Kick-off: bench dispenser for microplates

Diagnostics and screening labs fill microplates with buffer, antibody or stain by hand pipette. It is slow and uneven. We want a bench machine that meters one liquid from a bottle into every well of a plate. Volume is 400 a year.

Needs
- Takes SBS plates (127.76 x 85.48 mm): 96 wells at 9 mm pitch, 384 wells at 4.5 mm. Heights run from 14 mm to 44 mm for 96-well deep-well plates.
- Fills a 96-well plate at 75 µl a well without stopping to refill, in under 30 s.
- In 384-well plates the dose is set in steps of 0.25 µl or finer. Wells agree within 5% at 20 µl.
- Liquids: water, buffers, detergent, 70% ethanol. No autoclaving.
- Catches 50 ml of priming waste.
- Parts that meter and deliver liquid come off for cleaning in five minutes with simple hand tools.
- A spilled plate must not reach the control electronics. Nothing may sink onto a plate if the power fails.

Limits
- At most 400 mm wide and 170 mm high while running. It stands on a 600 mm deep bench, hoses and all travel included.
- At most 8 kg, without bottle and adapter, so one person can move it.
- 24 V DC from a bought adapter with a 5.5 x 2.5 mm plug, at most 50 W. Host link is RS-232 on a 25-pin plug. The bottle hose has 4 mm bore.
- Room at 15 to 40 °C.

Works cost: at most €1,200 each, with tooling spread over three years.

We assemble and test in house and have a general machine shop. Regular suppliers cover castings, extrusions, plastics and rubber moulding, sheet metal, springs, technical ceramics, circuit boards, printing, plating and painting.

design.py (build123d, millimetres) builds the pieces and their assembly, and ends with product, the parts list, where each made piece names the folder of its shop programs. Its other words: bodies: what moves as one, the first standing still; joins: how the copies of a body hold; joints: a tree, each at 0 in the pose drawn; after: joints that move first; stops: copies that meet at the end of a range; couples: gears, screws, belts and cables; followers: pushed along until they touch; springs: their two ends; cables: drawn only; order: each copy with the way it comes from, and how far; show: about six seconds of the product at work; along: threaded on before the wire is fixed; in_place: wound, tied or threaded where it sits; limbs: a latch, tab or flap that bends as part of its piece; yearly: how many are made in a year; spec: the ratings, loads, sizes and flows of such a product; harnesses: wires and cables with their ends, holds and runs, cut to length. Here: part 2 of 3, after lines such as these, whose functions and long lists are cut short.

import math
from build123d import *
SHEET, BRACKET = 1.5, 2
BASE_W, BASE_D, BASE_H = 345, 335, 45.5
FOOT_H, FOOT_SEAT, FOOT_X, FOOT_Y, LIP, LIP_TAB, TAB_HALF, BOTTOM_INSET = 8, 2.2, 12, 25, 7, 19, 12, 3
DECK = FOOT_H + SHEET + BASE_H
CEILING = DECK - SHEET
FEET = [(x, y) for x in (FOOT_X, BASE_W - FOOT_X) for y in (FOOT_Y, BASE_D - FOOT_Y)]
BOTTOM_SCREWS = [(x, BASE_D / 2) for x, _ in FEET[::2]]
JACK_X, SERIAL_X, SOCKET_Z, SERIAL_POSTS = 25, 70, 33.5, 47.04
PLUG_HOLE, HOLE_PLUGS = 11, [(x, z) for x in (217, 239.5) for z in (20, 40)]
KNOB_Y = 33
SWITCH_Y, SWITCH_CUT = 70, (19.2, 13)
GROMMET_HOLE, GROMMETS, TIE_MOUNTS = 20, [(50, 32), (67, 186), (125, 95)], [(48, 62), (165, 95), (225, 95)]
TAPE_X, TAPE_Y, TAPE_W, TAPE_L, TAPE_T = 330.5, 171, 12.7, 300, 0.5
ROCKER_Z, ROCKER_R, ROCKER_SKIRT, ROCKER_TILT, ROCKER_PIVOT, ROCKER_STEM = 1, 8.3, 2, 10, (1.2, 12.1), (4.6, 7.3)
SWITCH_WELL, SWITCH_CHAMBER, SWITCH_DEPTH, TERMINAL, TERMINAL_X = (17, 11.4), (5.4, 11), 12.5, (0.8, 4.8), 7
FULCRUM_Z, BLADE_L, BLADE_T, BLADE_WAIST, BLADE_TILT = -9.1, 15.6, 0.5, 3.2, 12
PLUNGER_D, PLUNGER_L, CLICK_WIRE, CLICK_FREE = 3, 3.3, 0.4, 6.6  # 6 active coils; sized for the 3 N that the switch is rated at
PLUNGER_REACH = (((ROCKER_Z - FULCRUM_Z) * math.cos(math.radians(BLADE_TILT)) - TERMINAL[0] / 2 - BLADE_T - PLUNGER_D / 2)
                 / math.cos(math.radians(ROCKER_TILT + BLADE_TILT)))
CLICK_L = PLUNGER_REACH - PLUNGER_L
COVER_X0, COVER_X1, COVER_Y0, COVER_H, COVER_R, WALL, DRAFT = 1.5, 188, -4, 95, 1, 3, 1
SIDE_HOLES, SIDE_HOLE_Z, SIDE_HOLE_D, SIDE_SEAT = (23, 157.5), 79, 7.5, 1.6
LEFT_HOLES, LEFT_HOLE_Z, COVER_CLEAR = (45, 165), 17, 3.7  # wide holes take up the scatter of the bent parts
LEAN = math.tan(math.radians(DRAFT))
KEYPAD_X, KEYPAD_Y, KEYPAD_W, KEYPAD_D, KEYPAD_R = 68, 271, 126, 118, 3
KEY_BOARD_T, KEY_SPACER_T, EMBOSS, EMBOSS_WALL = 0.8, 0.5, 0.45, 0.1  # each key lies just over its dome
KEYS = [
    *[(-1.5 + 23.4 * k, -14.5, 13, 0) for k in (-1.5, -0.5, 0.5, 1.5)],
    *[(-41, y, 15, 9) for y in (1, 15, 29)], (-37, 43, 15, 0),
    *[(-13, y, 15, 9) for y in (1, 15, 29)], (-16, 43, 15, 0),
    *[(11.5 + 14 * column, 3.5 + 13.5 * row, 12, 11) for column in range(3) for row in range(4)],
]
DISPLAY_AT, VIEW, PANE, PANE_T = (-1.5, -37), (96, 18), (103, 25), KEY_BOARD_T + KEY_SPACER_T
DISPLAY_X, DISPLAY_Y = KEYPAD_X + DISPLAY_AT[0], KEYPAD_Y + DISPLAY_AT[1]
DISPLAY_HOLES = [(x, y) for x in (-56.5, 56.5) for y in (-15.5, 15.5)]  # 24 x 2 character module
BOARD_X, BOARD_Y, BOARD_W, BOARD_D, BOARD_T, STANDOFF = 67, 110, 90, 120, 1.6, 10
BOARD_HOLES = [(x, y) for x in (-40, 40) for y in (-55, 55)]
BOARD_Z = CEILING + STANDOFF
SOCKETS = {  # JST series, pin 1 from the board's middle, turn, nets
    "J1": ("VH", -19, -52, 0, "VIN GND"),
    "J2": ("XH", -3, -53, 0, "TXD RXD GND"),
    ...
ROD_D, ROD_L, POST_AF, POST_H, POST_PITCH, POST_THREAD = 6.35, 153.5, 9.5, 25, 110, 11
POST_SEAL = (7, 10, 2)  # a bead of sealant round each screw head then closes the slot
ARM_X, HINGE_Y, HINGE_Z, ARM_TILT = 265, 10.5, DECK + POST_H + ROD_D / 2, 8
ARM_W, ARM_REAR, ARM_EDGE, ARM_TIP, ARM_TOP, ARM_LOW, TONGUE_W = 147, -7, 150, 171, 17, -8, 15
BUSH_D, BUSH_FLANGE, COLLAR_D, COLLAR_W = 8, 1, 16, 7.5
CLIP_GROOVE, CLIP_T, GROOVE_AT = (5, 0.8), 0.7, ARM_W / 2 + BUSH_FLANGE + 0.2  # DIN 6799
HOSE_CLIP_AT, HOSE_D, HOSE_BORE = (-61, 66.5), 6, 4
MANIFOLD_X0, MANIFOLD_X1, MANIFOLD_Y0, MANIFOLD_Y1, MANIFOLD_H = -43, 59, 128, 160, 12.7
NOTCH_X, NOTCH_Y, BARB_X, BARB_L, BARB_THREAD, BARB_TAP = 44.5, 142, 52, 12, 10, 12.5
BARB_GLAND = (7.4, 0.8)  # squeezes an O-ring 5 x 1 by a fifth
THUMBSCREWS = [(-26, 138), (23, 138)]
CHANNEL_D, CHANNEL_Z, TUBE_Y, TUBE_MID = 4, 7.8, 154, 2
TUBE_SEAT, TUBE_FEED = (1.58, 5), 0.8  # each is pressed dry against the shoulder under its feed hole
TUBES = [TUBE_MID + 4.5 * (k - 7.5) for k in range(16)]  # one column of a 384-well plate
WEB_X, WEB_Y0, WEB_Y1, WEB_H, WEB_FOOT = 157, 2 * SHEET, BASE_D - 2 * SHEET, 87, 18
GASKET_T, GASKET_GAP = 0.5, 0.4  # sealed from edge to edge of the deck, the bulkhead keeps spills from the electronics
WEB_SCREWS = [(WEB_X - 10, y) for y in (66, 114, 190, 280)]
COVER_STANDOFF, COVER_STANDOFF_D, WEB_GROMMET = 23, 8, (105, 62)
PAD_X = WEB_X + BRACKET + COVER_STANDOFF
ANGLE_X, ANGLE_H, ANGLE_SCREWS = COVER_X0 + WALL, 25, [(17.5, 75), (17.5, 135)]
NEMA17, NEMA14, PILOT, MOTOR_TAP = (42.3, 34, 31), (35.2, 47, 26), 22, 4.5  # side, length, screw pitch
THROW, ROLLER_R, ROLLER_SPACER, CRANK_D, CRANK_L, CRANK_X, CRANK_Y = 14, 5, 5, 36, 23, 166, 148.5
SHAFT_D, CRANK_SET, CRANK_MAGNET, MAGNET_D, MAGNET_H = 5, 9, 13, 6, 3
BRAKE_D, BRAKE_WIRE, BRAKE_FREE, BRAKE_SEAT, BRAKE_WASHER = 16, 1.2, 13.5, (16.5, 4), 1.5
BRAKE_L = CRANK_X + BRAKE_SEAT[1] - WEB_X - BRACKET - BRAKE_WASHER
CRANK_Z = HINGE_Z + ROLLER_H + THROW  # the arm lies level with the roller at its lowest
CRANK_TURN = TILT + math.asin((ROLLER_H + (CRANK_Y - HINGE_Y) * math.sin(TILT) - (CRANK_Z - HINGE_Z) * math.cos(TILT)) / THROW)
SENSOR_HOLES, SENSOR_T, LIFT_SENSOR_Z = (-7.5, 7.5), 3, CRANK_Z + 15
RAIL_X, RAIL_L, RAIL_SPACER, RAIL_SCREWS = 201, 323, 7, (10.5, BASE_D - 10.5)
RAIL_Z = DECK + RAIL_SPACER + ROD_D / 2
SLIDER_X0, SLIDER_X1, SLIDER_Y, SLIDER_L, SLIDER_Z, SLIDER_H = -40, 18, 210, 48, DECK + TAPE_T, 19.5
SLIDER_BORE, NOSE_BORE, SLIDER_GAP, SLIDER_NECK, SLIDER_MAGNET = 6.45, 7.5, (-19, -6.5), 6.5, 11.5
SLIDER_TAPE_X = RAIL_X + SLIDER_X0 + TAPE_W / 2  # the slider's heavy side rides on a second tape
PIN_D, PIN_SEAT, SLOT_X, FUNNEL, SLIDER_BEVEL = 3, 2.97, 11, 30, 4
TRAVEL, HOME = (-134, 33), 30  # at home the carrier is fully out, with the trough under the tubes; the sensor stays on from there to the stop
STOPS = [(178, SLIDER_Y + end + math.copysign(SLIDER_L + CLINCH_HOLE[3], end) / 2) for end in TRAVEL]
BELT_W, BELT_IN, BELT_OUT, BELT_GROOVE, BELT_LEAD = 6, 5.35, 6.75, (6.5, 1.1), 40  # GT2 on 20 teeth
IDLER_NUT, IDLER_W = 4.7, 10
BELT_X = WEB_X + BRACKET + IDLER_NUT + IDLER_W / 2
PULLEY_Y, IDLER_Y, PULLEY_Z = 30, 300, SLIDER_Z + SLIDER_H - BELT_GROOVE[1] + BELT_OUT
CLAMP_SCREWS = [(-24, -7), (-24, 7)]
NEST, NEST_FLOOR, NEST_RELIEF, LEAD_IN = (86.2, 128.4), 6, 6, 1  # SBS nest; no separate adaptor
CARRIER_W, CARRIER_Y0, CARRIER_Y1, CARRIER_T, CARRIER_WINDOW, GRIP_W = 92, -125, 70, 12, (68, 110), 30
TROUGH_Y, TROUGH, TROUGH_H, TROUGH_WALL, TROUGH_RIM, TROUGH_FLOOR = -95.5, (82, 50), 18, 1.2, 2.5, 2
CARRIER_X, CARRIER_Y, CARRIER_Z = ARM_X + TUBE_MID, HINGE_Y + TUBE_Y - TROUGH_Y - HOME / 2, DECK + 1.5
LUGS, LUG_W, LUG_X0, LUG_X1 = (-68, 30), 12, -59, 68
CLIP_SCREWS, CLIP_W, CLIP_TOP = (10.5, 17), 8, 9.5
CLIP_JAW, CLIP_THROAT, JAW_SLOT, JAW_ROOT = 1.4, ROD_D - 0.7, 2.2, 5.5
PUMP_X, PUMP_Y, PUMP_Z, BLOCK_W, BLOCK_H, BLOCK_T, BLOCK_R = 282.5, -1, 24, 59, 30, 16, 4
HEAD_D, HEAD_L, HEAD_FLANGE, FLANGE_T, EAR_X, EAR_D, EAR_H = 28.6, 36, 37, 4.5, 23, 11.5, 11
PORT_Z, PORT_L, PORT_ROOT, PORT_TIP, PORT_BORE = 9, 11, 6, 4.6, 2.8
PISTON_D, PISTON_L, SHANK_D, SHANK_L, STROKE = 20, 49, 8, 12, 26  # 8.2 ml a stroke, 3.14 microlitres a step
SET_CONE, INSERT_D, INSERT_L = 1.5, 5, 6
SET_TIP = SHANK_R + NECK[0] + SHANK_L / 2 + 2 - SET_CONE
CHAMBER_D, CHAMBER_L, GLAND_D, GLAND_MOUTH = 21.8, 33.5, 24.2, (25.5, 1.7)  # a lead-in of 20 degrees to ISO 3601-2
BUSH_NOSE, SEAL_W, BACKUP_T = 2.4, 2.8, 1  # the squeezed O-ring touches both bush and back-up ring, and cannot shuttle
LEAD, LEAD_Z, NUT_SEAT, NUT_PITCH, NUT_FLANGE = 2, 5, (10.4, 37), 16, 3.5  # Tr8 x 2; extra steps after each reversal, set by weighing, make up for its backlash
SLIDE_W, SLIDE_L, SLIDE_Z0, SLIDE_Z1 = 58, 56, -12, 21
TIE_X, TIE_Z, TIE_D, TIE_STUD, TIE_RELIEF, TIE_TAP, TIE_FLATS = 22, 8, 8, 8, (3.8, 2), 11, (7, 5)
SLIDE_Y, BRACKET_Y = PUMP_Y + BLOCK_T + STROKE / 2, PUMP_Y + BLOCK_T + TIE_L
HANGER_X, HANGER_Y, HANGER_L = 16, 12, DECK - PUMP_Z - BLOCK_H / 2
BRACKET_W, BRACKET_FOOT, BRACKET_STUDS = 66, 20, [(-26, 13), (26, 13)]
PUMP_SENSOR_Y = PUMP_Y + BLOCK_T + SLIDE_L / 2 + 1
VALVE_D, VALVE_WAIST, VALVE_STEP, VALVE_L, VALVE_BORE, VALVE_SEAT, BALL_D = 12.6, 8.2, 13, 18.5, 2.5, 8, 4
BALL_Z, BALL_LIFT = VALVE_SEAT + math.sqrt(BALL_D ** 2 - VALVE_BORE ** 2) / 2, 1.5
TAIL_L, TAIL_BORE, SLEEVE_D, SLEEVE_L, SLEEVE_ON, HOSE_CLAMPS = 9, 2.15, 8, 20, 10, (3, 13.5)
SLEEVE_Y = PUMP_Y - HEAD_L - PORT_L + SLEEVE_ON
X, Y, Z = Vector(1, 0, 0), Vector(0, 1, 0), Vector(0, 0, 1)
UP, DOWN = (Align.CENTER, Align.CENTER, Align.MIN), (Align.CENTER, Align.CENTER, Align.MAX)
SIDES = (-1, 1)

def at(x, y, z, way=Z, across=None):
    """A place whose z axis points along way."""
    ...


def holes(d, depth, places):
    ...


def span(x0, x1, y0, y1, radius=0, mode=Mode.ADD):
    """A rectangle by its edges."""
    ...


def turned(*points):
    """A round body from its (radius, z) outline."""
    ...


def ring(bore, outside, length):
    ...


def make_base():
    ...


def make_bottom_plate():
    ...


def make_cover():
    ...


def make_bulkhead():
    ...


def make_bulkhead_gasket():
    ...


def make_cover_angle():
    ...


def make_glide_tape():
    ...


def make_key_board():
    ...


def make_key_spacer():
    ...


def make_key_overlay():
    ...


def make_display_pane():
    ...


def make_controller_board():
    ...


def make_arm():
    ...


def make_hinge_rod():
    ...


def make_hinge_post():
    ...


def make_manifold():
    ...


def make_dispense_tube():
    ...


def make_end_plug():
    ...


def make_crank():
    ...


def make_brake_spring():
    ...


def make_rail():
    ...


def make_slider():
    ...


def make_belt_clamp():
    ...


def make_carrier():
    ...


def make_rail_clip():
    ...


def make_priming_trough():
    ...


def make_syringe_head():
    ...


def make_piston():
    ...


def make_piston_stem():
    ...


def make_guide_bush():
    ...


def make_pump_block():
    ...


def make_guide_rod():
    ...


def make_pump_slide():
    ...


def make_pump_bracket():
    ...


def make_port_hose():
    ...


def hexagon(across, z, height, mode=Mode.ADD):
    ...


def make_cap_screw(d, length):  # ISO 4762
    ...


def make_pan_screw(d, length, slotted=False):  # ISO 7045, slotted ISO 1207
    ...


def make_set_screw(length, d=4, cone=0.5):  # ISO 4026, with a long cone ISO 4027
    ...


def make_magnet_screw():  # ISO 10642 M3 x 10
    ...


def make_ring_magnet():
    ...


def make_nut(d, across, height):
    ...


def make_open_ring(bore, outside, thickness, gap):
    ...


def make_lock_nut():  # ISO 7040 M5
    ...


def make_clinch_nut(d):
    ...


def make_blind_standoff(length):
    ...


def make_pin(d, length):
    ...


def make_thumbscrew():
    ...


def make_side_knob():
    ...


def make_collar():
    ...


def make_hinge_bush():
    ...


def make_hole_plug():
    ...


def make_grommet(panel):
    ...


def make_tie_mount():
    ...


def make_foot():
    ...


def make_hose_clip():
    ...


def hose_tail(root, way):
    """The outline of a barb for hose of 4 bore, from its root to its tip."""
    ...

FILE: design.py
def make_valve_housing():
    with BuildPart() as valve:
        add(turned((0, -TAIL_L), *hose_tail(0, -1)[::-1], (VALVE_D / 2, 0), (VALVE_D / 2, VALVE_STEP), (VALVE_WAIST / 2, VALVE_STEP),
                   (VALVE_WAIST / 2, VALVE_L), *hose_tail(VALVE_L, 1), (0, VALVE_L + TAIL_L)))
        with BuildSketch(Plane.XZ):  # a raised arrow on each side shows the flow
            Polygon((-0.9, 1.5), (0.9, 1.5), (0.9, 7), (2.6, 7), (0, 12), (-2.6, 7), (-0.9, 7), align=None)
        extrude(amount=VALVE_D / 2 + 0.5, both=True)
        Hole(TAIL_BORE / 2)
        with Locations((0, 0, VALVE_SEAT)):
            Hole(VALVE_BORE / 2, VALVE_SEAT)
            Cylinder(BALL_D / 2 + 0.6, 8, align=UP, mode=Mode.SUBTRACT)
        with Locations((0, 0, BALL_Z + BALL_D / 2 + BALL_LIFT)):  # a bar stops the ball
            Box(BALL_D + 2, 1, 1.5, align=UP)
    return valve.part


def make_hose_clamp():
    with BuildPart() as clamp:
        with BuildSketch():
            Circle(SLEEVE_D / 2 + 1.2)
            span(0, SLEEVE_D / 2 + 4, -3, 3, 1)
            Circle(SLEEVE_D / 2 - 0.15, mode=Mode.SUBTRACT)
        extrude(amount=6)
    return clamp.part


def make_barb():
    with BuildPart() as barb:
        add(turned((VALVE_BORE / 2, -BARB_THREAD), (2.5, -BARB_THREAD), (2.5, BARB_L - TAIL_L), *hose_tail(BARB_L - TAIL_L, 1)))
        add(make_nut(5, 8.5, BARB_L - TAIL_L))
    return barb.part


def d_shell(grow):
    """The outline of the shell of a 25-pin D-sub plug, inside."""
    with BuildSketch() as shell:
        Trapezoid(39.4 + 2 * grow, 8.3 + 2 * grow, 80, rotation=180)
        fillet(shell.vertices(), 2.4 + grow)
    return shell.sketch


def make_serial_plug():
    with BuildPart() as plug:
        with BuildSketch():
            RectangleRounded(53, 12.5, 1)
        extrude(amount=-1)
        extrude(d_shell(0.5), 6.5, both=True)
        extrude(d_shell(0), 6.5, mode=Mode.SUBTRACT)
        with GridLocations(SERIAL_POSTS, 0, 2, 1):
            Cylinder(2.5, 4, align=DOWN)
            Hole(1.5)
    return plug.part


def make_serial_pins():
    with BuildPart() as pins:
        extrude(d_shell(0), 0.5)
        for y, count in ((1.42, 13), (-1.42, 12)):
            with Locations((0, y)), GridLocations(2.77, 0, count, 1):
                Cylinder(0.5, 5.5, align=UP)
    return pins.part


def make_jack_post():
    with BuildPart() as post:
        hexagon(4.75, 0, 5)
        Cylinder(1.5, 6, align=DOWN)
        holes(2.5, 4, [(0, 0, 5)])
    return post.part


def make_power_jack():
    with BuildPart() as jack:
        add(turned((0, -12), (5.5, -12), (5.5, 0), (4, 0), (4, 5.5), (2.9, 5.5), (2.9, -4), (1.25, -4), (1.25, 4), (0, 4)))
        with Locations((-3, 0, -12), (3, 0, -12)):
            Box(0.4, 2.2, 4.5, align=DOWN)
    return jack.part


def make_switch():
    ledge = ROCKER_Z - ROCKER_R * math.sin(math.asin(ROCKER_SKIRT / ROCKER_R) + math.radians(ROCKER_TILT))
    with BuildPart() as housing:
        Box(21, 15, 2, align=UP)
        Box(SWITCH_CUT[0] - 0.2, SWITCH_CUT[1] - 0.2, SWITCH_DEPTH, align=DOWN)
        with BuildSketch(Plane.XZ):  # snap wedges
            Polygon((-9.4, -8), (9.4, -8), (10.1, -SHEET), (-10.1, -SHEET), align=None)
        extrude(amount=3, both=True)
        with Locations((0, 0, ledge)):  # the well's floor stops the rocker both ways
            Box(*SWITCH_WELL, SWITCH_DEPTH, align=UP, mode=Mode.SUBTRACT)
        Box(SWITCH_WELL[0], *SWITCH_CHAMBER, align=DOWN, mode=Mode.SUBTRACT)
        holes(ROCKER_PIVOT[0] + 0.05, ROCKER_PIVOT[1] / 2 + 0.05, [at(0, 0, ROCKER_Z, Y)])
        with BuildSketch(Plane.XZ):  # the blade's rest, its fulcrum and the fixed contact
            for x in (-TERMINAL_X, 0, TERMINAL_X):
                top = FULCRUM_Z - abs(x) * math.tan(math.radians(BLADE_TILT))
                SlotCenterPoint((x, (top - SWITCH_CHAMBER[1]) / 2), (x, top), TERMINAL[0])
        extrude(amount=TERMINAL[1] / 2, both=True)
        with Locations((0, 0, FULCRUM_Z)), GridLocations(0, SWITCH_CHAMBER[0], 1, 2):  # ears stand in the blade's notches
            Box(TERMINAL[0], SWITCH_CHAMBER[0] - BLADE_WAIST - 0.2, 3)
        with Locations((0, 0, -SWITCH_DEPTH), (TERMINAL_X, 0, -SWITCH_DEPTH)):
            Box(*TERMINAL, 7.5, align=DOWN)
    return housing.part


def make_rocker():
    with BuildPart() as rocker:
        with BuildSketch(Plane.XZ):
            Circle(ROCKER_R)
            Polygon((0, 1.8), (-ROCKER_R, 3.3), (-ROCKER_R, -ROCKER_SKIRT), (ROCKER_R, -ROCKER_SKIRT), (ROCKER_R, 3.3), align=None, mode=Mode.INTERSECT)
        extrude(amount=5.65, both=True)
        Cylinder(ROCKER_PIVOT[0] / 2, ROCKER_PIVOT[1], rotation=(90, 0, 0))
        Cylinder(ROCKER_STEM[0] / 2, ROCKER_STEM[1], align=DOWN)
        Cylinder(PLUNGER_D / 2 + 0.05, ROCKER_STEM[1], align=DOWN, mode=Mode.SUBTRACT)
    return rocker.part


def make_switch_plunger():
    with BuildPart() as plunger:
        Cylinder(PLUNGER_D / 2, PLUNGER_L, align=UP)
        Sphere(PLUNGER_D / 2)
    return plunger.part


def make_switch_spring():
    return ring(PLUNGER_D - 2 * CLICK_WIRE, PLUNGER_D, CLICK_L)


def make_contact_blade():
    with BuildPart() as blade:
        with BuildSketch(Plane.XY.offset(TERMINAL[0] / 2)):
            Rectangle(BLADE_L, TERMINAL[1])
            with GridLocations(0, TERMINAL[1], 1, 2):
                Rectangle(TERMINAL[0] + 0.5, TERMINAL[1] - BLADE_WAIST, mode=Mode.SUBTRACT)
        extrude(amount=BLADE_T)
    return blade.part


def make_display():
    with BuildPart() as module:
        Box(118, 36, 1.6, align=DOWN)
        Box(104, 25, 7.6, align=UP)
        with Locations((0, -8, -1.6)):  # I2C interface board
            Box(42, 19, 8, align=DOWN)
        holes(3.2, 2, DISPLAY_HOLES)
    return module.part


def make_stepper(side, length, pitch, shaft):
    with BuildPart() as motor:
        Box(side, side, length, align=DOWN)
        chamfer(motor.edges().filter_by(Axis.Z), side / 9.4)
        Cylinder(PILOT / 2, 2, align=UP)
        Hole(shaft / 2 + 0.05, 7)
        with GridLocations(pitch, pitch, 2, 2):
            Hole(1.5, MOTOR_TAP)
    return motor.part


def make_motor_shaft():
    with BuildPart() as shaft:
        add(turned((0, -6.8), (2.5, -6.8), (2.5, 24), (0, 24)))
        with Locations((0, 3, 9)):
            Box(5, 2, 15, align=UP, mode=Mode.SUBTRACT)
    return shaft.part


def make_lead_nut():
    with BuildPart() as nut:
        add(turned((4.05, -10), (5.1, -10), (5.1, 0), (11, 0), (11, NUT_FLANGE), (5.1, NUT_FLANGE), (5.1, 5), (4.05, 5)))
        with PolarLocations(NUT_PITCH / 2, 4):
            Hole(1.75)
    return nut.part


def make_pulley():
    with BuildPart() as pulley:
        add(turned((2.5, -4.5), (8, -4.5), (8, -3.5), (BELT_IN, -3.5), (BELT_IN, 3.5), (8, 3.5), (8, 11.5), (2.5, 11.5)))
        holes(3, 8, [at(0, 8, 8, Y), at(8, 0, 8, X)])
    return pulley.part


def make_idler():
    return turned((3.55, -4.3), (9, -4.3), (9, -3.5), (BELT_IN, -3.5), (BELT_IN, 3.5), (9, 3.5), (9, 4.3), (3.55, 4.3))


def make_belt():
    with BuildPart() as belt:
        with BuildSketch():
            SlotCenterToCenter(IDLER_Y - PULLEY_Y, 2 * BELT_OUT)
            SlotCenterToCenter(IDLER_Y - PULLEY_Y, 2 * BELT_IN, mode=Mode.SUBTRACT)
        extrude(amount=BELT_W / 2, both=True)
    return belt.part


def make_home_sensor():
    with BuildPart() as sensor:
        Box(23, 11, SENSOR_T, align=UP)
        holes(3.2, SENSOR_T, [(x, 0) for x in SENSOR_HOLES])
    return sensor.part


def make_microplate():  # SBS plate with 96 wells
    with BuildPart() as plate:
        for size, height in (((85.48, 127.76), 2.41), ((81.5, 123.8), 14.35)):
            with BuildSketch():
                RectangleRounded(*size, 3)
            extrude(amount=height)
        Box(78, 120, 1.5, align=UP, mode=Mode.SUBTRACT)
        with Locations((0, 0, 14.35)), GridLocations(9, 9, 8, 12):
            Hole(3.45, 10.9)
    return plate.part


# ---- Places

POSTS = [(ARM_X + side * POST_PITCH / 2, HINGE_Y) for side in SIDES]
RAIL_POSTS = [(RAIL_X, y) for y in RAIL_SCREWS]
DECK_NUTS = WEB_SCREWS + ANGLE_SCREWS + RAIL_POSTS
BOARD_POSTS = [(BOARD_X + x, BOARD_Y + y) for x, y in BOARD_HOLES]
DISPLAY_POSTS = [(DISPLAY_X + x, DISPLAY_Y + y) for x, y in DISPLAY_HOLES]
HANGERS = [(PUMP_X + side * HANGER_X, PUMP_Y + HANGER_Y) for side in SIDES]
PUMP_STUDS = [(PUMP_X + x, BRACKET_Y + y) for x, y in BRACKET_STUDS]
PUMP_SENSOR_STUDS = [(PUMP_X + x, PUMP_SENSOR_Y) for x in SENSOR_HOLES]
WEB_SENSORS = [(SLIDER_Y + HOME, SLIDER_Z + SLIDER_MAGNET), (CRANK_Y, LIFT_SENSOR_Z)]
NEST_CORNERS = [(i * (NEST[0] / 2 - 1.5), j * (NEST[1] / 2 - 1.5)) for i in SIDES for j in SIDES]
LEFT_SEATS = [at(ANGLE_X + LEFT_HOLE_Z * LEAN, y, DECK + LEFT_HOLE_Z, Vector(1, 0, -LEAN)) for y in LEFT_HOLES]
COVER_SEATS = [at(PAD_X + SIDE_SEAT, y, DECK + SIDE_HOLE_Z, X) for y in SIDE_HOLES] + [place * at(0, 0, -WALL, -Z) for place in LEFT_SEATS]
SENSORS = [at(PUMP_X, PUMP_SENSOR_Y, CEILING, -Z), at(WEB_X, *WEB_SENSORS[0], -X), at(WEB_X + BRACKET, *WEB_SENSORS[1], X)]
ARM = Location((ARM_X, HINGE_Y, HINGE_Z), (ARM_TILT, 0, 0))
MANIFOLD = ARM * Pos(0, 0, ARM_TOP)
COLLARS = [at(ARM_X + side * (ARM_W / 2 - SHEET - 0.1), HINGE_Y, HINGE_Z, X * -side, Vector(0, -1, 1)) for side in SIDES]
MOTORS = [at(WEB_X, PULLEY_Y, PULLEY_Z, X), at(WEB_X, CRANK_Y, CRANK_Z, X), at(PUMP_X, BRACKET_Y + BRACKET, PUMP_Z + LEAD_Z, -Y)]
CRANK = at(CRANK_X, CRANK_Y, CRANK_Z, X) * Rot(0, 0, math.degrees(CRANK_TURN))
ROLLER, BRAKE = CRANK * Pos(THROW, 0, CRANK_L + ROLLER_SPACER), CRANK * Pos(0, 0, BRAKE_SEAT[1] - BRAKE_L)
IDLER = at(WEB_X + BRACKET, IDLER_Y, PULLEY_Z, X)
SLIDER, CARRIER, KEYPAD = Pos(RAIL_X, SLIDER_Y, SLIDER_Z), Pos(CARRIER_X, CARRIER_Y, CARRIER_Z), Pos(KEYPAD_X, KEYPAD_Y, DECK)
PUMP, SLIDE = at(PUMP_X, PUMP_Y, PUMP_Z, -Y), at(PUMP_X, SLIDE_Y, PUMP_Z, -Y)
MAGNETS = [SLIDE * at(0, SLIDE_Z1, -SLIDE_L / 2, Y), SLIDER * at(SLIDER_X0, 0, SLIDER_MAGNET, -X)]
LEAD_NUT = at(PUMP_X, SLIDE_Y + SLIDE_L, PUMP_Z + LEAD_Z, Y)
SLEEVES = [at(PUMP_X, SLEEVE_Y, PUMP_Z + side * PORT_Z, -Y) for side in SIDES]
VALVES = [SLEEVES[0] * at(0, 0, SLEEVE_L + VALVE_L, -Z), SLEEVES[1] * Pos(0, 0, SLEEVE_L)]
SWITCH, JACK, SERIAL = at(0, SWITCH_Y, SOCKET_Z, -X), at(JACK_X, SHEET, SOCKET_Z, -Y), at(SERIAL_X, SHEET, SOCKET_Z, -Y)
ROCKER, BLADE = SWITCH * Location((0, 0, ROCKER_Z), (0, ROCKER_TILT, 0)), SWITCH * Location((0, 0, FULCRUM_Z), (0, -BLADE_TILT, 0))
PLUNGER, CLICK = ROCKER * Pos(0, 0, -PLUNGER_REACH), ROCKER * Pos(0, 0, -CLICK_L)
DISPLAY, HOSE_CLIP = Pos(DISPLAY_X, DISPLAY_Y, DECK - STANDOFF), MANIFOLD * Pos(*HOSE_CLIP_AT)
START_KEY, BARB = Pos(*KEYS[7][:2]), MANIFOLD * at(BARB_X, NOTCH_Y, MANIFOLD_H / 2, -Y, Z)
TIES = [at(x, y, CEILING, -Z, way) for (x, y), way in zip(TIE_MOUNTS, (-Y, -X, -X))]

if __name__ == "__main__":
    m3x6, m3x8, m3x10, m4x10, m3_nut = make_pan_screw(3, 6), make_pan_screw(3, 8), make_cap_screw(3, 10), make_cap_screw(4, 10), make_nut(3, 5.5, 2.4)
    clinch, stud, standoff = make_clinch_nut(3), make_pin(3, 8), ring(3, 4.2, STANDOFF)
    assembly = Compound(children=[
        Pos(0, 0, DECK) * make_base(),  # Base-1
        *[at(x, y, CEILING, -Z) * clinch for x, y in DECK_NUTS],  # Deck nut
        *[at(x, y, DECK - BASE_H + SHEET) * clinch for x, y in FEET + BOTTOM_SCREWS],  # Lip nut
        at(BASE_W - SHEET, KNOB_Y, SOCKET_Z, -X) * make_clinch_nut(4),  # Knob nut-1
        *[at(x, y, CEILING) * standoff for x, y in BOARD_POSTS],  # Board standoff
        *[at(x, y, CEILING) * standoff for x, y in STOPS],  # Slider stop
        *[at(x, y, DECK, -Z) * standoff for x, y in DISPLAY_POSTS],  # Display standoff
        *[at(x, y, DECK, -Z) * make_blind_standoff(HANGER_L) for x, y in HANGERS],  # Pump standoff
        *[at(x, y, DECK, -Z) * stud for x, y in PUMP_STUDS + PUMP_SENSOR_STUDS],  # Deck stud
        *[at(x, y, DECK) * make_grommet(SHEET) for x, y in GROMMETS],  # Grommet
        *[place * make_tie_mount() for place in TIES],  # Tie mount
        *[at(x, 0, z, -Y) * make_hole_plug() for x, z in HOLE_PLUGS],  # Hole plug
        at(BASE_W, KNOB_Y, SOCKET_Z, X) * make_side_knob(),  # Side knob-1
        JACK * make_power_jack(),  # Power jack-1
        at(JACK_X, 0, SOCKET_Z, -Y) * make_nut(8, 10, 2),  # Jack nut-1
        SERIAL * make_serial_plug(),  # Serial plug-1
        SERIAL * make_serial_pins(),  # Serial pins-1
        *[at(SERIAL_X + side * SERIAL_POSTS / 2, 0, SOCKET_Z, -Y) * make_jack_post() for side in SIDES],  # Jack post
        SWITCH * make_switch(),  # Power switch-1
        ROCKER * make_rocker(),  # Rocker-1
        CLICK * make_switch_spring(),  # Switch spring-1
        PLUNGER * make_switch_plunger(),  # Switch plunger-1
        BLADE * make_contact_blade(),  # Contact blade-1
        *[Pos(x, TAPE_Y, DECK) * make_glide_tape() for x in (TAPE_X, SLIDER_TAPE_X)],  # Glide tape
        Pos(0, 0, FOOT_H) * make_bottom_plate(),  # Bottom plate-1
        *[at(x, y, FOOT_H, -Z) * m3x6 for x, y in BOTTOM_SCREWS],  # Bottom screw
        *[at(x, y, FOOT_H) * make_foot() for x, y in FEET],  # Foot
        *[at(x, y, FOOT_H - FOOT_SEAT, -Z) * m3x8 for x, y in FEET],  # Foot screw

        Pos(0, 0, DECK) * make_cover(),  # Cover-1
        *[place * ring(3.2, 7, 0.5) for place in COVER_SEATS],  # Cover washer
        *[place * Pos(0, 0, 0.5) * m3x8 for place in COVER_SEATS],  # Cover screw
        Pos(ANGLE_X, 0, DECK) * make_cover_angle(),  # Cover angle-1
        *[place * Pos(0, 0, BRACKET) * clinch for place in LEFT_SEATS],  # Angle nut
        *[at(x, y, DECK + GASKET_GAP + BRACKET) * m3x6 for x, y in WEB_SCREWS],  # Deck screw
        *[at(x, y, DECK + BRACKET) * m3x6 for x, y in ANGLE_SCREWS],  # Deck screw

        KEYPAD * make_key_board(),  # Key board-1
        KEYPAD * Pos(0, 0, KEY_BOARD_T) * make_key_spacer(),  # Key spacer-1
        KEYPAD * Pos(0, 0, KEY_BOARD_T + KEY_SPACER_T) * make_key_overlay(),  # Key overlay-1
        KEYPAD * Pos(*DISPLAY_AT) * make_display_pane(),  # Display pane-1
        DISPLAY * make_display(),  # Display-1
        *[at(x, y, DECK - STANDOFF - 1.6, -Z) * m3x6 for x, y in DISPLAY_POSTS],  # Display screw
        Pos(BOARD_X, BOARD_Y, BOARD_Z) * make_controller_board(),  # Controller board-1
        *[at(x, y, BOARD_Z + BOARD_T) * m3x6 for x, y in BOARD_POSTS],  # Board screw

        Pos(WEB_X, 0, DECK) * make_bulkhead(),  # Bulkhead-1
        Pos(WEB_X, 0, DECK) * make_bulkhead_gasket(),  # Bulkhead gasket-1
        *[at(PAD_X, y, DECK + SIDE_HOLE_Z, -X) * ring(3, COVER_STANDOFF_D, COVER_STANDOFF) for y in SIDE_HOLES],  # Cover standoff
        *[at(WEB_X, y, DECK + SIDE_HOLE_Z, -X) * m3x8 for y in SIDE_HOLES],  # Standoff screw
        Pos(WEB_X + BRACKET, 0, DECK) * at(0, *WEB_GROMMET, X) * make_grommet(BRACKET),  # Bulkhead grommet-1
        *[place * Pos(x, 0, -BRACKET) * stud for place in SENSORS[1:] for x in SENSOR_HOLES],  # Bulkhead stud
        *[place * make_home_sensor() for place in SENSORS],  # Home sensor
        *[place * Pos(x, 0, SENSOR_T) * m3_nut for place in SENSORS for x in SENSOR_HOLES],  # Sensor nut
        *[place * make_stepper(*NEMA17, 5) for place in MOTORS[:2]],  # Stepper motor
        *[place * make_motor_shaft() for place in (MOTORS[0], CRANK * Pos(0, 0, WEB_X - CRANK_X))],  # Motor shaft
        *[place * Pos(i * size[2] / 2, j * size[2] / 2, BRACKET) * m3x6
          for place, size in zip(MOTORS, (NEMA17, NEMA17, NEMA14)) for i in SIDES for j in SIDES],  # Motor screw
        at(BELT_X, PULLEY_Y, PULLEY_Z, X) * make_pulley(),  # Pulley-1
        *[Pos(BELT_X + 8, PULLEY_Y, PULLEY_Z) * place * make_set_screw(5, 3) for place in (at(0, 0, 7), at(0, 7.5, 0, Y))],  # Pulley set screw
        IDLER * make_nut(5, 8, IDLER_NUT),  # Idler nut-1
        IDLER * Pos(0, 0, IDLER_NUT) * ring(5.05, 7, IDLER_W),  # Idler sleeve-1
        at(BELT_X, IDLER_Y, PULLEY_Z, X) * make_idler(),  # Idler-1
        IDLER * Pos(0, 0, IDLER_NUT + IDLER_W) * make_cap_screw(5, 25),  # Idler screw-1
        IDLER * at(0, 0, -BRACKET, -Z) * make_lock_nut(),  # Idler lock nut-1
        at(BELT_X, (PULLEY_Y + IDLER_Y) / 2, PULLEY_Z, X) * make_belt(),  # Belt-1
        CRANK * make_crank(),  # Crank-1
        BRAKE * make_brake_spring(),  # Brake spring-1
        BRAKE * Pos(0, 0, -BRAKE_WASHER) * ring(5.3, 17, BRAKE_WASHER),  # Friction washer-1
        CRANK * at(0, CRANK_D / 2, CRANK_SET, Y) * Pos(0, 0, -4) * make_set_screw(12),  # Crank set screw-1
        ROLLER * Pos(0, 0, -ROLLER_SPACER) * ring(3.2, 5, ROLLER_SPACER),  # Roller spacer-1
        ROLLER * ring(3, 5.2, 4),  # Roller inner ring-1
        ROLLER * ring(5.3, 2 * ROLLER_R, 4),  # Roller outer ring-1
        ROLLER * Pos(0, 0, 4) * make_cap_screw(3, 16),  # Roller screw-1
        CRANK * Pos(CRANK_MAGNET, 0) * make_pin(MAGNET_D, MAGNET_H),  # Magnet-1
        *[place * make_ring_magnet() for place in MAGNETS],  # Ring magnet
        *[place * make_magnet_screw() for place in MAGNETS],  # Magnet screw

        Pos(RAIL_X, BASE_D / 2, RAIL_Z) * make_rail(),  # Rail-1
        *[at(x, y, DECK) * ring(3.2, 6, RAIL_SPACER) for x, y in RAIL_POSTS],  # Rail spacer
        *[at(x, y, RAIL_Z + ROD_D / 2) * make_cap_screw(3, 18) for x, y in RAIL_POSTS],  # Rail screw
        SLIDER * make_slider(),  # Slider-1
        SLIDER * Pos(0, 0, SLIDER_H) * make_belt_clamp(),  # Belt clamp-1
        *[SLIDER * Pos(x, y, SLIDER_H + BRACKET) * m3x8 for x, y in CLAMP_SCREWS],  # Clamp screw
        CARRIER * make_carrier(),  # Carrier-1
        *[at(RAIL_X, CARRIER_Y + y, RAIL_Z, -Y) * make_rail_clip() for y in LUGS],  # Rail clip
        *[at(RAIL_X + x, CARRIER_Y + y, RAIL_Z + CLIP_TOP) * make_pan_screw(3, 12) for y in LUGS for x in CLIP_SCREWS],  # Clip screw
        CARRIER * at(6 - CARRIER_W / 2, SLIDER_Y - CARRIER_Y, NEST_FLOOR / 2, -X) * make_pin(PIN_D, 14),  # Drive pin-1
        *[at(TAPE_X, CARRIER_Y + y, DECK + TAPE_T + 16) * make_set_screw(16) for y in LUGS],  # Levelling screw
        *[at(TAPE_X, CARRIER_Y + y, CARRIER_Z + CARRIER_T) * make_nut(4, 7, 2) for y in LUGS],  # Levelling nut
        CARRIER * Pos(0, TROUGH_Y, TROUGH_FLOOR) * make_priming_trough(),  # Priming trough-1
        CARRIER * Pos(0, 0, NEST_FLOOR) * make_microplate(),  # Microplate-1

        *[at(x, y, DECK) * make_hinge_post() for x, y in POSTS],  # Hinge post
        *[at(x, y, CEILING, -Z) * m4x10 for x, y in POSTS],  # Post screw
        *[at(x, y, CEILING, -Z) * ring(*POST_SEAL) for x, y in POSTS],  # Post seal
        at(ARM_X, HINGE_Y, HINGE_Z, X) * make_hinge_rod(),  # Hinge rod-1
        *[at(x, y, HINGE_Z + ROD_D / 2) * make_cap_screw(4, 16) for x, y in POSTS],  # Rod screw
        *[place * make_collar() for place in COLLARS],  # Collar
        *[place * at(ROD_D / 2 + 5, 0, COLLAR_W / 2, X) * make_set_screw(5) for place in COLLARS],  # Collar set screw
        *[ARM * at(side * ARM_W / 2, 0, 0, X * side) * make_hinge_bush() for side in SIDES],  # Hinge bush
        *[ARM * at(side * (GROOVE_AT + 0.1), 0, 0, X * side, Y * side) * make_open_ring(CLIP_GROOVE[0], 11, CLIP_T, 4.1) for side in SIDES],  # E-clip
        ARM * make_arm(),  # Arm-1
        *[MANIFOLD * at(x, y, -SHEET, -Z) * clinch for x, y in THUMBSCREWS],  # Arm nut
        HOSE_CLIP * make_hose_clip(),  # Hose clip-1
        MANIFOLD * make_manifold(),  # Manifold-1
        *[MANIFOLD * at(x, TUBE_Y, TUBE_SEAT[1], -Z) * make_dispense_tube() for x in TUBES],  # Dispense tube
        *[MANIFOLD * at(x, TUBE_Y, CHANNEL_Z, way) * make_end_plug() for x, way in ((MANIFOLD_X0, -X), (MANIFOLD_X1, X))],  # End plug
        BARB * Pos(0, 0, -BARB_GLAND[1] / 2) * Torus(3, 0.5),  # Barb seal-1
        BARB * make_barb(),  # Inlet barb-1
        *[MANIFOLD * Pos(x, y, MANIFOLD_H) * make_thumbscrew() for x, y in THUMBSCREWS],  # Thumbscrew

        PUMP * make_pump_block(),  # Pump block-1
        *[at(x, y, PUMP_Z - BLOCK_H / 2, -Z) * make_cap_screw(3, 35) for x, y in HANGERS],  # Block screw
        *[PUMP * Pos(side * TIE_X, TIE_Z, -BLOCK_T) * make_guide_rod() for side in SIDES],  # Guide rod
        Pos(PUMP_X, BRACKET_Y, PUMP_Z) * make_pump_bracket(),  # Pump bracket-1
        *[at(PUMP_X + side * TIE_X, BRACKET_Y + BRACKET, PUMP_Z + TIE_Z, Y) * m4x10 for side in SIDES],  # Guide rod screw
        *[at(x, y, CEILING - BRACKET, -Z) * m3_nut for x, y in PUMP_STUDS],  # Bracket nut
        MOTORS[2] * make_stepper(*NEMA14, 8),  # Pump motor-1
        MOTORS[2] * Pos(0, 0, -6.8) * make_pin(8, 51.3),  # Lead screw-1
        LEAD_NUT * make_lead_nut(),  # Lead nut-1
        *[LEAD_NUT * Pos(side * NUT_PITCH / 2, 0, NUT_FLANGE) * m3x10 for side in SIDES],  # Flange screw
        SLIDE * make_pump_slide(),  # Pump slide-1
        SLIDE * make_piston(),  # Piston-1
        SLIDE * make_piston_stem(),  # Piston stem-1
        SLIDE * at(0, SLIDE_Z0, -SHANK_L / 2, -Y) * turned((2, -INSERT_L), (INSERT_D / 2, -INSERT_L), (INSERT_D / 2, 0), (2, 0)),  # Slide insert-1
        SLIDE * at(0, -SET_TIP - 8, -SHANK_L / 2, -Y) * make_set_screw(8, cone=SET_CONE),  # Piston set screw-1
        PUMP * make_guide_bush(),  # Guide bush-1
        PUMP * Pos(0, 0, BUSH_NOSE + SEAL_W / 2) * Torus(PISTON_D / 2 + 1.25, 1.25),  # Piston seal-1
        PUMP * Pos(0, 0, BUSH_NOSE + SEAL_W) * ring(PISTON_D + 0.1, GLAND_D - 0.05, BACKUP_T),  # Back-up ring-1
        PUMP * make_syringe_head(),  # Syringe head-1
        *[PUMP * Pos(side * EAR_X, 0, EAR_H) * ring(4.3, 9, 0.8) for side in SIDES],  # Head washer

        *[PUMP * Pos(side * EAR_X, 0, EAR_H + 0.8) * make_open_ring(4.1, 7.6, 0.9, 0.5) for side in SIDES],  # Lock washer
        *[PUMP * Pos(side * EAR_X, 0, EAR_H + 1.7) * make_pan_screw(4, 20, slotted=True) for side in SIDES],  # Head screw
        *[place * make_port_hose() for place in SLEEVES],  # Port hose
        *[place * Pos(0, 0, z) * make_hose_clamp() for place in SLEEVES for z in HOSE_CLAMPS],  # Hose clamp
        *[place * make_valve_housing() for place in VALVES],  # Valve housing
        *[place * Pos(0, 0, BALL_Z) * Sphere(BALL_D / 2) for place in VALVES],  # Valve ball
    ])


def made(name, material, finish, **more):
    return {name: {"folder": name.lower().replace(" ", "_"), "material": material, "finish": finish, **more}}


def bought(what, *names, **more):
    return {name: {"bought": what, **more} for name in names}


def thread(male, d, pitch, start, end):
    return {"male": male, "d": d, "pitch": pitch, "from": start, "to": end}


def motor_threads(pitch):
    return [thread(False, 3, 0.5, [i * pitch / 2, j * pitch / 2, 0], [i * pitch / 2, j * pitch / 2, -MOTOR_TAP]) for i in SIDES for j in SIDES]


def copies(name, last, first=1):
    return [f"{name}-{k}" for k in range(first, last + 1)]


def point(place, *local):
    return (place * Pos(*local)).position


def put(names, way=None, travel=40):
    step = {"put": [names] if isinstance(names, str) else names}
    return {**step, "from": way, "travel": travel} if way else step


def joint(name, kind, on, moves, place, axis, **more):
    return {"name": name, "type": kind, "on": on, "moves": moves, "at": place.position, "axis": axis, **more}


def valve_steps(k):
    return [{"group": f"valve {k}", "steps": [
        put([f"Valve housing-{k}", f"Valve ball-{k}"]), put(f"Port hose-{k}", Y), put(copies("Hose clamp", 2 * k, 2 * k - 1), Y)]}, put(f"@valve {k}", -Y)]


def act(name, joint, grip, at, hold, by, *curve):
    return {"act": name, "joint": joint, "from": curve[0][0], "to": curve[-1][0], "grip": grip, "at": at, "hold": hold, "by": by, "curve": curve, "source": "worked"}


def end(on, by, place, **more):
    """Wires leave along the place's z axis, in a row along its x axis."""
    return {"on": on, "by": by, "at": place.position, "out": Plane(place).z_dir, "row": Plane(place).x_dir, **more}


def tie(k):
    return {"tie": f"Tie mount-{k}", "at": point(TIES[k - 1], 0, 0, 5.5), "along": Plane(TIES[k - 1]).x_dir}


def through(k, *offset):
    """The way up through a grommet of the deck."""
    return [Vector(*GROMMETS[k - 1], z) + Vector(offset) for z in (DECK - 10, DECK + 10)]


def motor_leads(copy, place, size, amps):
    return end(copy, "lead", place * at(-size[0] / 2, 0, 6 - size[1], -X), pitch=1.5), "AWG26", "black green red blue", amps


def sensor_leads(k, side=at(-11.5, 0, 0, -X)):
    return end(f"Home sensor-{k}", "lead", SENSORS[k - 1] * Pos(0, 0, SENSOR_T / 2) * side, pitch=1.2), "AWG28", "red black white", 0.02


def harness(name, runs, holds=None, **units):
    """Wires from sockets of the controller, pin for pin, to units given as (end, wire size, colours, amps)."""
    ends, wires = {}, []
    for ref, (unit, size, colours, amps) in units.items():
        ends |= {ref: {"board": "Controller board-1", "ref": ref, "keyed": "by label and length"}, f"unit {ref}": unit}
        pins = unit.get("pins", range(1, 11))
        wires += [[net, f"{ref}.{k}", f"unit {ref}.{pin}", f"{size} {colour}", amps]
                  for k, (net, pin, colour) in enumerate(zip(SOCKETS[ref][-1].split(), pins, colours.split()), 1)]
    return {"name": name, "after": "Board screw-1", "ends": ends, "holds": holds or {}, "runs": [{"via": run, "cover": "sleeve"} for run in runs], "wires": wires}


ARM_UP, ARM_OUT = Plane(ARM).z_dir, Plane(ARM).y_dir
PARKED = {"transport motor": HOME * 360 / BELT_LEAD, "lift motor": round(90 - math.degrees(CRANK_TURN))}  # both on their sensors: carrier out, arm up
STEEL, SHEET_ALLOY, ALLOY, STAINLESS, ACETAL = "steel DC01", "aluminium 5052-H32", "aluminium 6061-T6", "stainless steel 303", "acetal (POM)"
BLACK_ANODISED, NATURAL = "#202022 anodised aluminium", "#e6e6ee plastic"
CHECK_VALVE = "in-line spring check valve, twist-apart, PP and EPDM, barbs for hose 4 mm, opens at 0.2 bar, 8 bar"
POWER_SWITCH = f"snap-in rocker switch, on-off, 6 A, tabs 4.8, plunger spring 4.5 N as fitted, 2.5 N/mm, free length {CLICK_FREE}, operating force 3 N"
JAWS = [{"name": f"{hand} jaw {k}", "of": f"Rail clip-{k}", "box": [[side * 3.5 - 1.3, -4, -CLIP_W], [side * 3.5 + 1.3, JAW_ROOT, CLIP_W]],
         "at": [RAIL_X + side * (SLIDER_BORE + CLIP_JAW) / 2, CARRIER_Y + y, RAIL_Z + JAW_ROOT], "axis": Y * -side, "range": [0, 3.2]}
        for k, y in enumerate(LUGS, 1) for hand, side in zip(("left", "right"), SIDES)]

product = {
    "name": "Microplate reagent dispenser",
    "yearly": 400,
    "pieces": {
        **made("Base", STEEL, "#1e1e20 paint"),
        **made("Bottom plate", STEEL, "#1e1e20 paint"),
        **made("Cover", "ABS V0", "#b2b3b4 paint"),
        **made("Bulkhead", SHEET_ALLOY, "aluminium"),
        **made("Bulkhead gasket", "rubber EPDM", "black rubber"),
        **made("Cover angle", SHEET_ALLOY, "aluminium"),
        **made("Glide tape", "UHMW-PE", "#6f8aa6 plastic"),
        **made("Key board", "FR4", "green"),
        **made("Key spacer", "PET", "black plastic"),
        **made("Key overlay", "PET", "#35363b plastic", flexible=True),
        **made("Display pane", "PET", "clear"),
        **made("Controller board", "FR4", "green"),
        **made("Arm", SHEET_ALLOY, BLACK_ANODISED),
        **made("Hinge rod", STAINLESS, "stainless steel"),
        **made("Hinge post", ALLOY, "#3b3033 anodised aluminium"),
        **made("Manifold", "PVC", "#8d918e plastic"),
        **made("Dispense tube", "stainless steel 316", "stainless steel"),
        **made("End plug", "rubber EPDM", "black rubber"),
        **made("Crank", ALLOY, BLACK_ANODISED),
        **made("Brake spring", "spring steel", "steel"),
        **made("Rail", STAINLESS, "stainless steel"),
        **made("Slider", ACETAL, "black plastic"),
        **made("Belt clamp", SHEET_ALLOY, "aluminium"),
        **made("Carrier", ALLOY, BLACK_ANODISED),
        **made("Rail clip", ACETAL, "black plastic"),
        **made("Priming trough", "PP", "black plastic"),
        **made("Syringe head", "PP", "black plastic"),
        **made("Piston", "ceramic Al2O3", "white"),
        **made("Piston stem", STAINLESS, "stainless steel"),
        **made("Guide bush", "PTFE", "white plastic"),
        **made("Pump block", ALLOY, BLACK_ANODISED,
               threads=[thread(False, 5, 0.8, [side * TIE_X, TIE_Z, -BLOCK_T], [side * TIE_X, TIE_Z, TIE_TAP - BLOCK_T]) for side in SIDES]),
        **made("Guide rod", STAINLESS, "stainless steel", threads=[thread(True, 5, 0.8, [0, 0, 2], [0, 0, TIE_STUD])]),
        **made("Pump slide", ACETAL, "white plastic"),
        **made("Pump bracket", SHEET_ALLOY, "aluminium"),
        **made("Port hose", "silicone", "clear"),

        # All screws of the three drives go in with thread-locking compound, which has no join here
        **bought("CLINCH M3", "Deck nut", "Lip nut", "Angle nut"),
        **bought("CLINCH M3", "Arm nut", finish="stainless steel"),
        **bought("CLINCH M4", "Knob nut"),
        **bought(f"STANDOFF M3x{STANDOFF}", "Board standoff", "Display standoff", "Slider stop"),
        **bought("round standoff M3 x 23, outside 8, tapped through", "Cover standoff", material="aluminium", finish="aluminium", grams=2.7,
                 threads=[thread(False, 3, 0.5, [0, 0, 0], [0, 0, COVER_STANDOFF])]),
        **bought("self-clinching standoff M3 x 16, blind, steel", "Pump standoff", material="steel", finish="#1e1e20 paint", grams=1.4,
                 threads=[thread(False, 3, 0.5, [0, 0, HANGER_L], [0, 0, HANGER_L - 6.5])]),
        **bought("STUD M3x8", "Deck stud", finish="#1e1e20 paint"),
        **bought("STUD M3x8", "Bulkhead stud"),
        **bought("ISO7045 M3x6", "Bottom screw", "Deck screw", "Display screw", "Board screw", "Motor screw"),
        **bought("ISO7045 M3x8", "Foot screw", "Clamp screw", "Standoff screw"),
        **bought("ISO7045 M3x8", "Cover screw", finish="blackened steel"),
        **bought("ISO7045 M3x12", "Clip screw", finish="stainless steel"),
        **bought("ISO10642 M3x10", "Magnet screw", finish="stainless steel"),
        **bought("ISO4762 M3x10", "Flange screw"),
        **bought("ISO4762 M3x16", "Roller screw", finish="stainless steel"),
        **bought("ISO4762 M3x18", "Rail screw", finish="stainless steel"),
        **bought("ISO4762 M3x35", "Block screw"),
        **bought("ISO4762 M4x10", "Post screw", "Guide rod screw"),
        **bought("ISO4762 M4x16", "Rod screw", finish="stainless steel"),
        **bought("ISO4762 M5x25", "Idler screw"),
        **bought("ISO4026 M3x5", "Pulley set screw"),
        **bought("ISO4026 M4x5", "Collar set screw", finish="stainless steel"),
        **bought("cone point set screw ISO 4027 M4 x 8, A2", "Piston set screw", material="stainless steel", finish="stainless steel", grams=0.5,
                 threads=[thread(True, 4, 0.7, [0, 0, 0], [0, 0, -8])]),
        **bought(f"INSERT M4x{INSERT_L}", "Slide insert"),
        **bought("ISO4026 M4x12", "Crank set screw"),
        **bought("ISO4026 M4x16", "Levelling screw", material="nylon", finish="black plastic"),
        **bought("slotted cheese head screw ISO 1207 M4 x 20, A2", "Head screw", material="stainless steel", finish="stainless steel", grams=2.6,
                 threads=[thread(True, 4, 0.7, [0, 0, 0], [0, 0, -20])]),
        **bought("ISO7089 M4", "Head washer", finish="stainless steel"),
        **bought("split lock washer DIN 127 B 4, A2", "Lock washer", material="stainless steel", finish="stainless steel", grams=0.2),
        **bought("ISO7089 M3", "Cover washer", finish="blackened steel"),
        **bought("fibre washer 5.3 x 17 x 1.5", "Friction washer", material="vulcanised fibre", finish="#8a3b2a plastic", grams=0.4),
        **bought("ISO4032 M3", "Sensor nut", "Bracket nut"),
        **bought("ISO4032 M5", "Idler nut"),
        **bought("ISO7040 M5", "Idler lock nut"),
        **bought("ISO4035 M4", "Levelling nut", finish="stainless steel"),
        **bought("ISO2338 3x14", "Drive pin", finish="stainless steel"),
        **bought("DIN6799 5", "E-clip", finish="stainless steel", flexible=True),
        **bought("BEARING 623", "Roller inner ring", "Roller outer ring"),
        **bought("MAGNET 6x3", "Magnet"),
        **bought("countersunk neodymium magnet 10 x 3, for M3", "Ring magnet", material="neodymium", finish="nickel", grams=1.4),
        **bought("ORING 20x2.5", "Piston seal", material="rubber EPDM"),
        **bought("back-up ring for O-ring 20 x 2.5, uncut, 1 thick", "Back-up ring", material="PTFE", finish="white plastic", grams=0.3),
        **bought("ORING 5x1", "Barb seal", material="rubber EPDM"),
        **bought(CHECK_VALVE, "Valve housing", material="PP", finish=NATURAL, grams=1.9),
        **bought(CHECK_VALVE, "Valve ball", material="rubber EPDM", finish="black rubber", grams=0.04),
        **bought("reusable snap hose clip, 7.5 to 8.7, 6 wide", "Hose clamp", material="PA66", finish="black plastic", grams=0.4),
        **bought("round spacer M3 x 7, outside 6", "Rail spacer", material="aluminium", finish=BLACK_ANODISED, grams=0.4),
        **bought("round spacer M3 x 5, outside 5", "Roller spacer", material="stainless steel", finish="stainless steel", grams=0.5),
        **bought("shaft collar 1/4 inch, 16 x 7.5", "Collar", material="aluminium", finish="aluminium", grams=3.3,
                 threads=[thread(False, 4, 0.7, [COLLAR_D / 2, 0, COLLAR_W / 2], [ROD_D / 2, 0, COLLAR_W / 2])]),
        **bought("flanged nylon bush 1/4 inch x 8", "Hinge bush", material="nylon", finish="#1f62b0 plastic", grams=0.15),
        **bought("knurled thumb screw M3 x 16, cap 8.5", "Thumbscrew", material="stainless steel", finish="black plastic", grams=1.6,
                 threads=[thread(True, 3, 0.5, [0, 0, 0], [0, 0, -16])]),
        **bought("knurled knob 16 with stud M4 x 6", "Side knob", material="PA6", finish="black plastic", grams=2,
                 threads=[thread(True, 4, 0.7, [0, 0, 0], [0, 0, -6])]),
        **bought("hose barb fitting M5, thread 10 long, hose 4 mm, PP", "Inlet barb", material="PP", finish=NATURAL, grams=0.4,
                 threads=[thread(True, 5, 0.8, [0, 0, 0], [0, 0, -BARB_THREAD])]),
        **bought("self-adhesive cable clip 19 x 19, for 6 mm", "Hose clip", material="PVC", finish="#b4b8ba plastic", grams=1.4),
        **bought("hole plug 11 mm, domed head 14.5", "Hole plug", material="PA66", finish="#2b2c30 plastic", grams=0.5),
        **bought("nylon snap-in grommet, hole 20, bore 17", "Grommet", "Bulkhead grommet", material="PA66", finish="black plastic", grams=0.9),
        **bought("self-adhesive cable tie mount 13 x 13", "Tie mount", material="PA66", finish=NATURAL, grams=0.3),
        **bought("neutral-cure silicone sealant, a bead round the screw head", "Post seal", material="silicone", finish="clear", grams=0.09),
        **bought("rubber foot 15 x 8, screw hole M3, 5 kg", "Foot", material="rubber", finish="black rubber", grams=1.5),
        **bought("DC barrel socket, panel 5.5 x 2.5, M8, 24 V 5 A", "Power jack", material="brass", finish="nickel", grams=6,
                 threads=[thread(True, 8, 0.75, [0, 0, 0], [0, 0, 5.5])]),
        **bought("panel nut M8 x 0.75", "Jack nut", material="brass", finish="nickel", grams=0.6, threads=[thread(False, 8, 0.75, [0, 0, 0], [0, 0, 2])]),
        **bought("D-sub plug, 25 pins, solder cups", "Serial plug", material="steel", finish="nickel", grams=9,
                 threads=[thread(False, 3, 0.5, [side * SERIAL_POSTS / 2, 0, 0], [side * SERIAL_POSTS / 2, 0, -4]) for side in SIDES]),
        **bought("D-sub plug, 25 pins, solder cups", "Serial pins", material="brass", finish="brass", grams=2),
        **bought("D-sub jack post M3 x 6", "Jack post", material="brass", finish="brass", grams=1, threads=[thread(True, 3, 0.5, [0, 0, 0], [0, 0, -6])]),
        **bought(POWER_SWITCH, "Power switch", material="PA66", finish="black plastic", grams=2.4),
        **bought(POWER_SWITCH, "Rocker", material="PA66", finish="black plastic", grams=0.9),
        **bought(POWER_SWITCH, "Switch spring", material="spring steel", finish="steel", grams=0.06),
        **bought(POWER_SWITCH, "Switch plunger", material=ACETAL, finish=NATURAL, grams=0.04),
        **bought(POWER_SWITCH, "Contact blade", material="brass", finish="silver", grams=0.3),
        **bought("LCD module 24 x 2, 118 x 36, I2C, 5 V 0.3 W", "Display", material="glass", finish="blue, lit", grams=55),
        **bought("Hall switch, flange mount 23 x 11 x 3, 5 V, with leads", "Home sensor", material="PBT", finish="black plastic", grams=2),
        **bought("NEMA stepper motor 17, 42 x 34, D shaft 5 x 24, 0.26 N m, 1.3 A", "Stepper motor", material="steel", finish="black paint", grams=220,
                 threads=motor_threads(NEMA17[2])),
        **bought("NEMA stepper motor 17, 42 x 34, D shaft 5 x 24, 0.26 N m, 1.3 A", "Motor shaft", material="steel", finish="steel", grams=4),
        **bought("lead screw stepper motor 14 x 47, Tr8 x 2, 45 long, 0.23 N m, 1 A", "Pump motor", material="steel", finish="black paint", grams=240,
                 threads=motor_threads(NEMA14[2])),
        **bought("lead screw stepper motor 14 x 47, Tr8 x 2, 45 long, 0.23 N m, 1 A", "Lead screw", material="stainless steel", finish="steel", grams=18,
                 threads=[thread(True, 8, LEAD, [0, 0, 9], [0, 0, 51.3])]),
        **bought("flanged lead nut Tr8 x 2", "Lead nut", material="brass", finish="brass", grams=14, threads=[thread(False, 8, LEAD, [0, 0, -10], [0, 0, 5])]),
        **bought("GT2 drive pulley with two M3 set screw holes, 20 teeth, bore 5", "Pulley", material="aluminium", finish="aluminium", grams=6,
                 threads=[thread(False, 3, 0.5, [0, 8, 8], [0, 2, 8]), thread(False, 3, 0.5, [8, 0, 8], [2, 0, 8])]),
        **bought("idler pulley GT2, 20 teeth, on ball bearings, bore 5", "Idler", material="aluminium", finish="aluminium", grams=2.5),
        **bought("idler pulley GT2, 20 teeth, on ball bearings, bore 5", "Idler sleeve", material="stainless steel", finish="stainless steel", grams=1.4),
        **bought("timing belt round-tooth 2 mm, 6 wide, endless, 580 long, 290 teeth", "Belt", material="rubber", finish="black rubber", grams=4.3, flexible=True),
        **bought("microplate 96 wells, SBS", "Microplate", material="PS medical", finish="clear", grams=45, prop=True),
    },
    "bodies": {
        "frame": ["Base-1"],
        "arm": ["Arm-1", "Manifold-1", "Hose clip-1", "Inlet barb-1", "Barb seal-1", "Thumbscrew-1", *copies("Arm nut", 2), *copies("Hinge bush", 2),
                *copies("Dispense tube", 16), *copies("End plug", 2)],
        "thumbscrew": ["Thumbscrew-2"],  # both come out; one has the joint
        "crank": ["Motor shaft-2", "Crank-1", "Crank set screw-1", "Roller spacer-1", "Roller inner ring-1", "Roller screw-1", "Magnet-1",
                  "Brake spring-1", "Friction washer-1"],
        "roller": ["Roller outer ring-1"],
        "pulley": ["Motor shaft-1", "Pulley-1", *copies("Pulley set screw", 2)],
        "idler": ["Idler-1"],
        "slider": ["Slider-1", "Belt clamp-1", "Ring magnet-2", "Magnet screw-2", *copies("Clamp screw", 2)],
        "carrier": ["Carrier-1", "Drive pin-1", *copies("Rail clip", 2), *copies("Clip screw", 4), *copies("Levelling screw", 2), *copies("Levelling nut", 2)],
        "trough": ["Priming trough-1"],
        "plate": ["Microplate-1"],
        "lead screw": ["Lead screw-1"],
        "piston": ["Pump slide-1", "Piston-1", "Piston stem-1", "Slide insert-1", "Piston set screw-1", "Lead nut-1", "Ring magnet-1", "Magnet screw-1",
                   *copies("Flange screw", 2)],
        # Both lines pull off once the clamp on their port is snapped open; one has the joint
        "inlet line": ["Port hose-1", "Valve housing-1", *copies("Hose clamp", 2)],
        "inlet ball": ["Valve ball-1"],
        "outlet ball": ["Valve ball-2"],
        "rocker": ["Rocker-1", "Switch spring-1"],
        "switch plunger": ["Switch plunger-1"],
        "contact blade": ["Contact blade-1"],
    },
